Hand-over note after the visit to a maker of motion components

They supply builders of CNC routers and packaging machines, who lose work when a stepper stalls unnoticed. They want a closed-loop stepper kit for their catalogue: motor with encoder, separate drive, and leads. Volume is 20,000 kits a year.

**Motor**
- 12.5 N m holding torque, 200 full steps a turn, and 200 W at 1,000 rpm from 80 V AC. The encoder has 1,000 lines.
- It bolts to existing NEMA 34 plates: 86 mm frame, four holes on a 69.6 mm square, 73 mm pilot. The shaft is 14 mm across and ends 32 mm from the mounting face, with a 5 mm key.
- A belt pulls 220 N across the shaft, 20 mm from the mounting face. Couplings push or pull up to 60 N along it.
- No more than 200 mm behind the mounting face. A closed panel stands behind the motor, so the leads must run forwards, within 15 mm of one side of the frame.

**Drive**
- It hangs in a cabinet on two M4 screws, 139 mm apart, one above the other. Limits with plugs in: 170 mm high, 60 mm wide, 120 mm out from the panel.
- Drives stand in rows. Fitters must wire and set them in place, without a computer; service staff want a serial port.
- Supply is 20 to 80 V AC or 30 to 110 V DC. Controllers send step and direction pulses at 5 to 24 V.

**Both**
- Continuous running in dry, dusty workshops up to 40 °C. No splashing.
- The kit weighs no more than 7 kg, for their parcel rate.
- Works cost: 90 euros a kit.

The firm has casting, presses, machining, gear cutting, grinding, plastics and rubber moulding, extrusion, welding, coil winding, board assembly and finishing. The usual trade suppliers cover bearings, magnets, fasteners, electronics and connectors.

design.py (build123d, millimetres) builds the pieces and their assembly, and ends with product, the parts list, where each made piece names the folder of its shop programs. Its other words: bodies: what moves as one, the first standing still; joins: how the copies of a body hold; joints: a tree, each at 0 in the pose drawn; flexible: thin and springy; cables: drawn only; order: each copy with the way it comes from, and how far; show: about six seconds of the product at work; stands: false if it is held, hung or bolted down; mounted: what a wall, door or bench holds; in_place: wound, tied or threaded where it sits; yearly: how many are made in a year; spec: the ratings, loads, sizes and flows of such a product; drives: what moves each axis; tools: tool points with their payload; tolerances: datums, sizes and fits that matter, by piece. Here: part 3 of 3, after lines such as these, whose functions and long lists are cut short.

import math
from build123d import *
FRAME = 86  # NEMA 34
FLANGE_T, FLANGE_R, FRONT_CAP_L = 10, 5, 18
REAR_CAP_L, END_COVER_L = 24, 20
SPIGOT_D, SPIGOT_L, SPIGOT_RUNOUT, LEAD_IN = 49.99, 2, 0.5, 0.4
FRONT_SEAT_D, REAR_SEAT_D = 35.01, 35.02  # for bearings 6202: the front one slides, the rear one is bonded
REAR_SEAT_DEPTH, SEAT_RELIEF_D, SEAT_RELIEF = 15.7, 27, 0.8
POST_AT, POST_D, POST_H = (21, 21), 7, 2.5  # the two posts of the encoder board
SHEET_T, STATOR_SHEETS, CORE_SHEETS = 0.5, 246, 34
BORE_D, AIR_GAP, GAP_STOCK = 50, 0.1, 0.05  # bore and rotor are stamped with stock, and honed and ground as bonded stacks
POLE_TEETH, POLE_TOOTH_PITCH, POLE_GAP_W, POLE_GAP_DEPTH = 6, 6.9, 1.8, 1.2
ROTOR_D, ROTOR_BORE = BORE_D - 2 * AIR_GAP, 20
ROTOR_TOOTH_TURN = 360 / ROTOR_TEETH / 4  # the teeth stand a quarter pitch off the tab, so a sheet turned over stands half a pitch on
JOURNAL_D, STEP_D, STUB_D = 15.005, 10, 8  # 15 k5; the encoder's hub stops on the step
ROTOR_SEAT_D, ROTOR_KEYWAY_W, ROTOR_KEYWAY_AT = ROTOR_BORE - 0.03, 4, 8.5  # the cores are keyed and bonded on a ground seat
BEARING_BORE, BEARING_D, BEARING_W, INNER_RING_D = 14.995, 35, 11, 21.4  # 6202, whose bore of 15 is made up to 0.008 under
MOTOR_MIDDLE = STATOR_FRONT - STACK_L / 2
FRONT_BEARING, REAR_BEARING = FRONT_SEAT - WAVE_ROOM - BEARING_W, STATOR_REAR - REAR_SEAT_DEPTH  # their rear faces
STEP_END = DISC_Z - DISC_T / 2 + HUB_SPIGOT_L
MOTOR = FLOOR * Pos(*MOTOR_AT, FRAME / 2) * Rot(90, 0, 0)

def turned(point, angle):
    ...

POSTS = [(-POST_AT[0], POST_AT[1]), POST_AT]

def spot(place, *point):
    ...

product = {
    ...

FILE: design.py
    # The air gap depends on bore, spigots, bearing seats, journals and rotor; the code disc's gap on the rear cap's seat and posts, and on the shaft's step
    "tolerances": {
        **{cap: {"datums": [[FRAME / 2 - 2, 0, face], [SPIGOT_D / 2, 0, face + inward * SPIGOT_L / 2]],
                 "features": [{"at": [SPIGOT_D / 2, 0, face + inward * SPIGOT_L / 2], "size": "js6"},
                              {"at": [seat / 2, 0, face - inward * BEARING_W], "size": "JS6", "position": 0.02, "ra": 0.8}, *more]}
           for cap, face, inward, seat, more in (
               ("Front cap", -FRONT_CAP_L, -1, FRONT_SEAT_D, []),
               ("Rear cap", 0, 1, REAR_SEAT_D, [{"at": [BEARING_D / 2 - 2, 0, -REAR_SEAT_DEPTH], "place": 0.05},
                                                *[{"at": [x, y + POST_D / 3, -REAR_CAP_L - POST_H], "place": 0.05} for x, y in POSTS]]))},
        **{sheet: {"features": [{"at": [*turned((BORE_D / 2, 0), POLE_TOOTH_PITCH / 2), SHEET_T / 2], "size": "H6"}]} for sheet in ("Stator lamination", "Stator end sheet")},
        **{sheet: {"features": [{"at": [*turned((ROTOR_D / 2, 0), -ROTOR_TOOTH_TURN), SHEET_T / 2], "size": "h6"}]} for sheet in ("Rotor lamination", "Rotor end sheet")},
        "Shaft": {"features": [*[{"at": [JOURNAL_D / 2, 0, z + BEARING_W / 2], "size": "js5", "ra": 0.4} for z in (FRONT_BEARING, REAR_BEARING)],
                               {"at": [ROTOR_SEAT_D / 2, 0, MOTOR_MIDDLE], "size": "js6"}, {"at": [(STEP_D + STUB_D) / 4, 0, STEP_END], "place": 0.05}]}},
    "spec": {"grams": 6300, "volts": 80, "watts": 200, "rpm": 1000, "mates": [["Front cap-1", "NEMA 34"]],
             "loads": [{"joint": "shaft", "newton_metres": 12.5}, {"on": "Shaft-1", "newtons": 220, "way": [0, 0, -1], "at": spot(MOTOR, 0, 0, 20)}]},
}
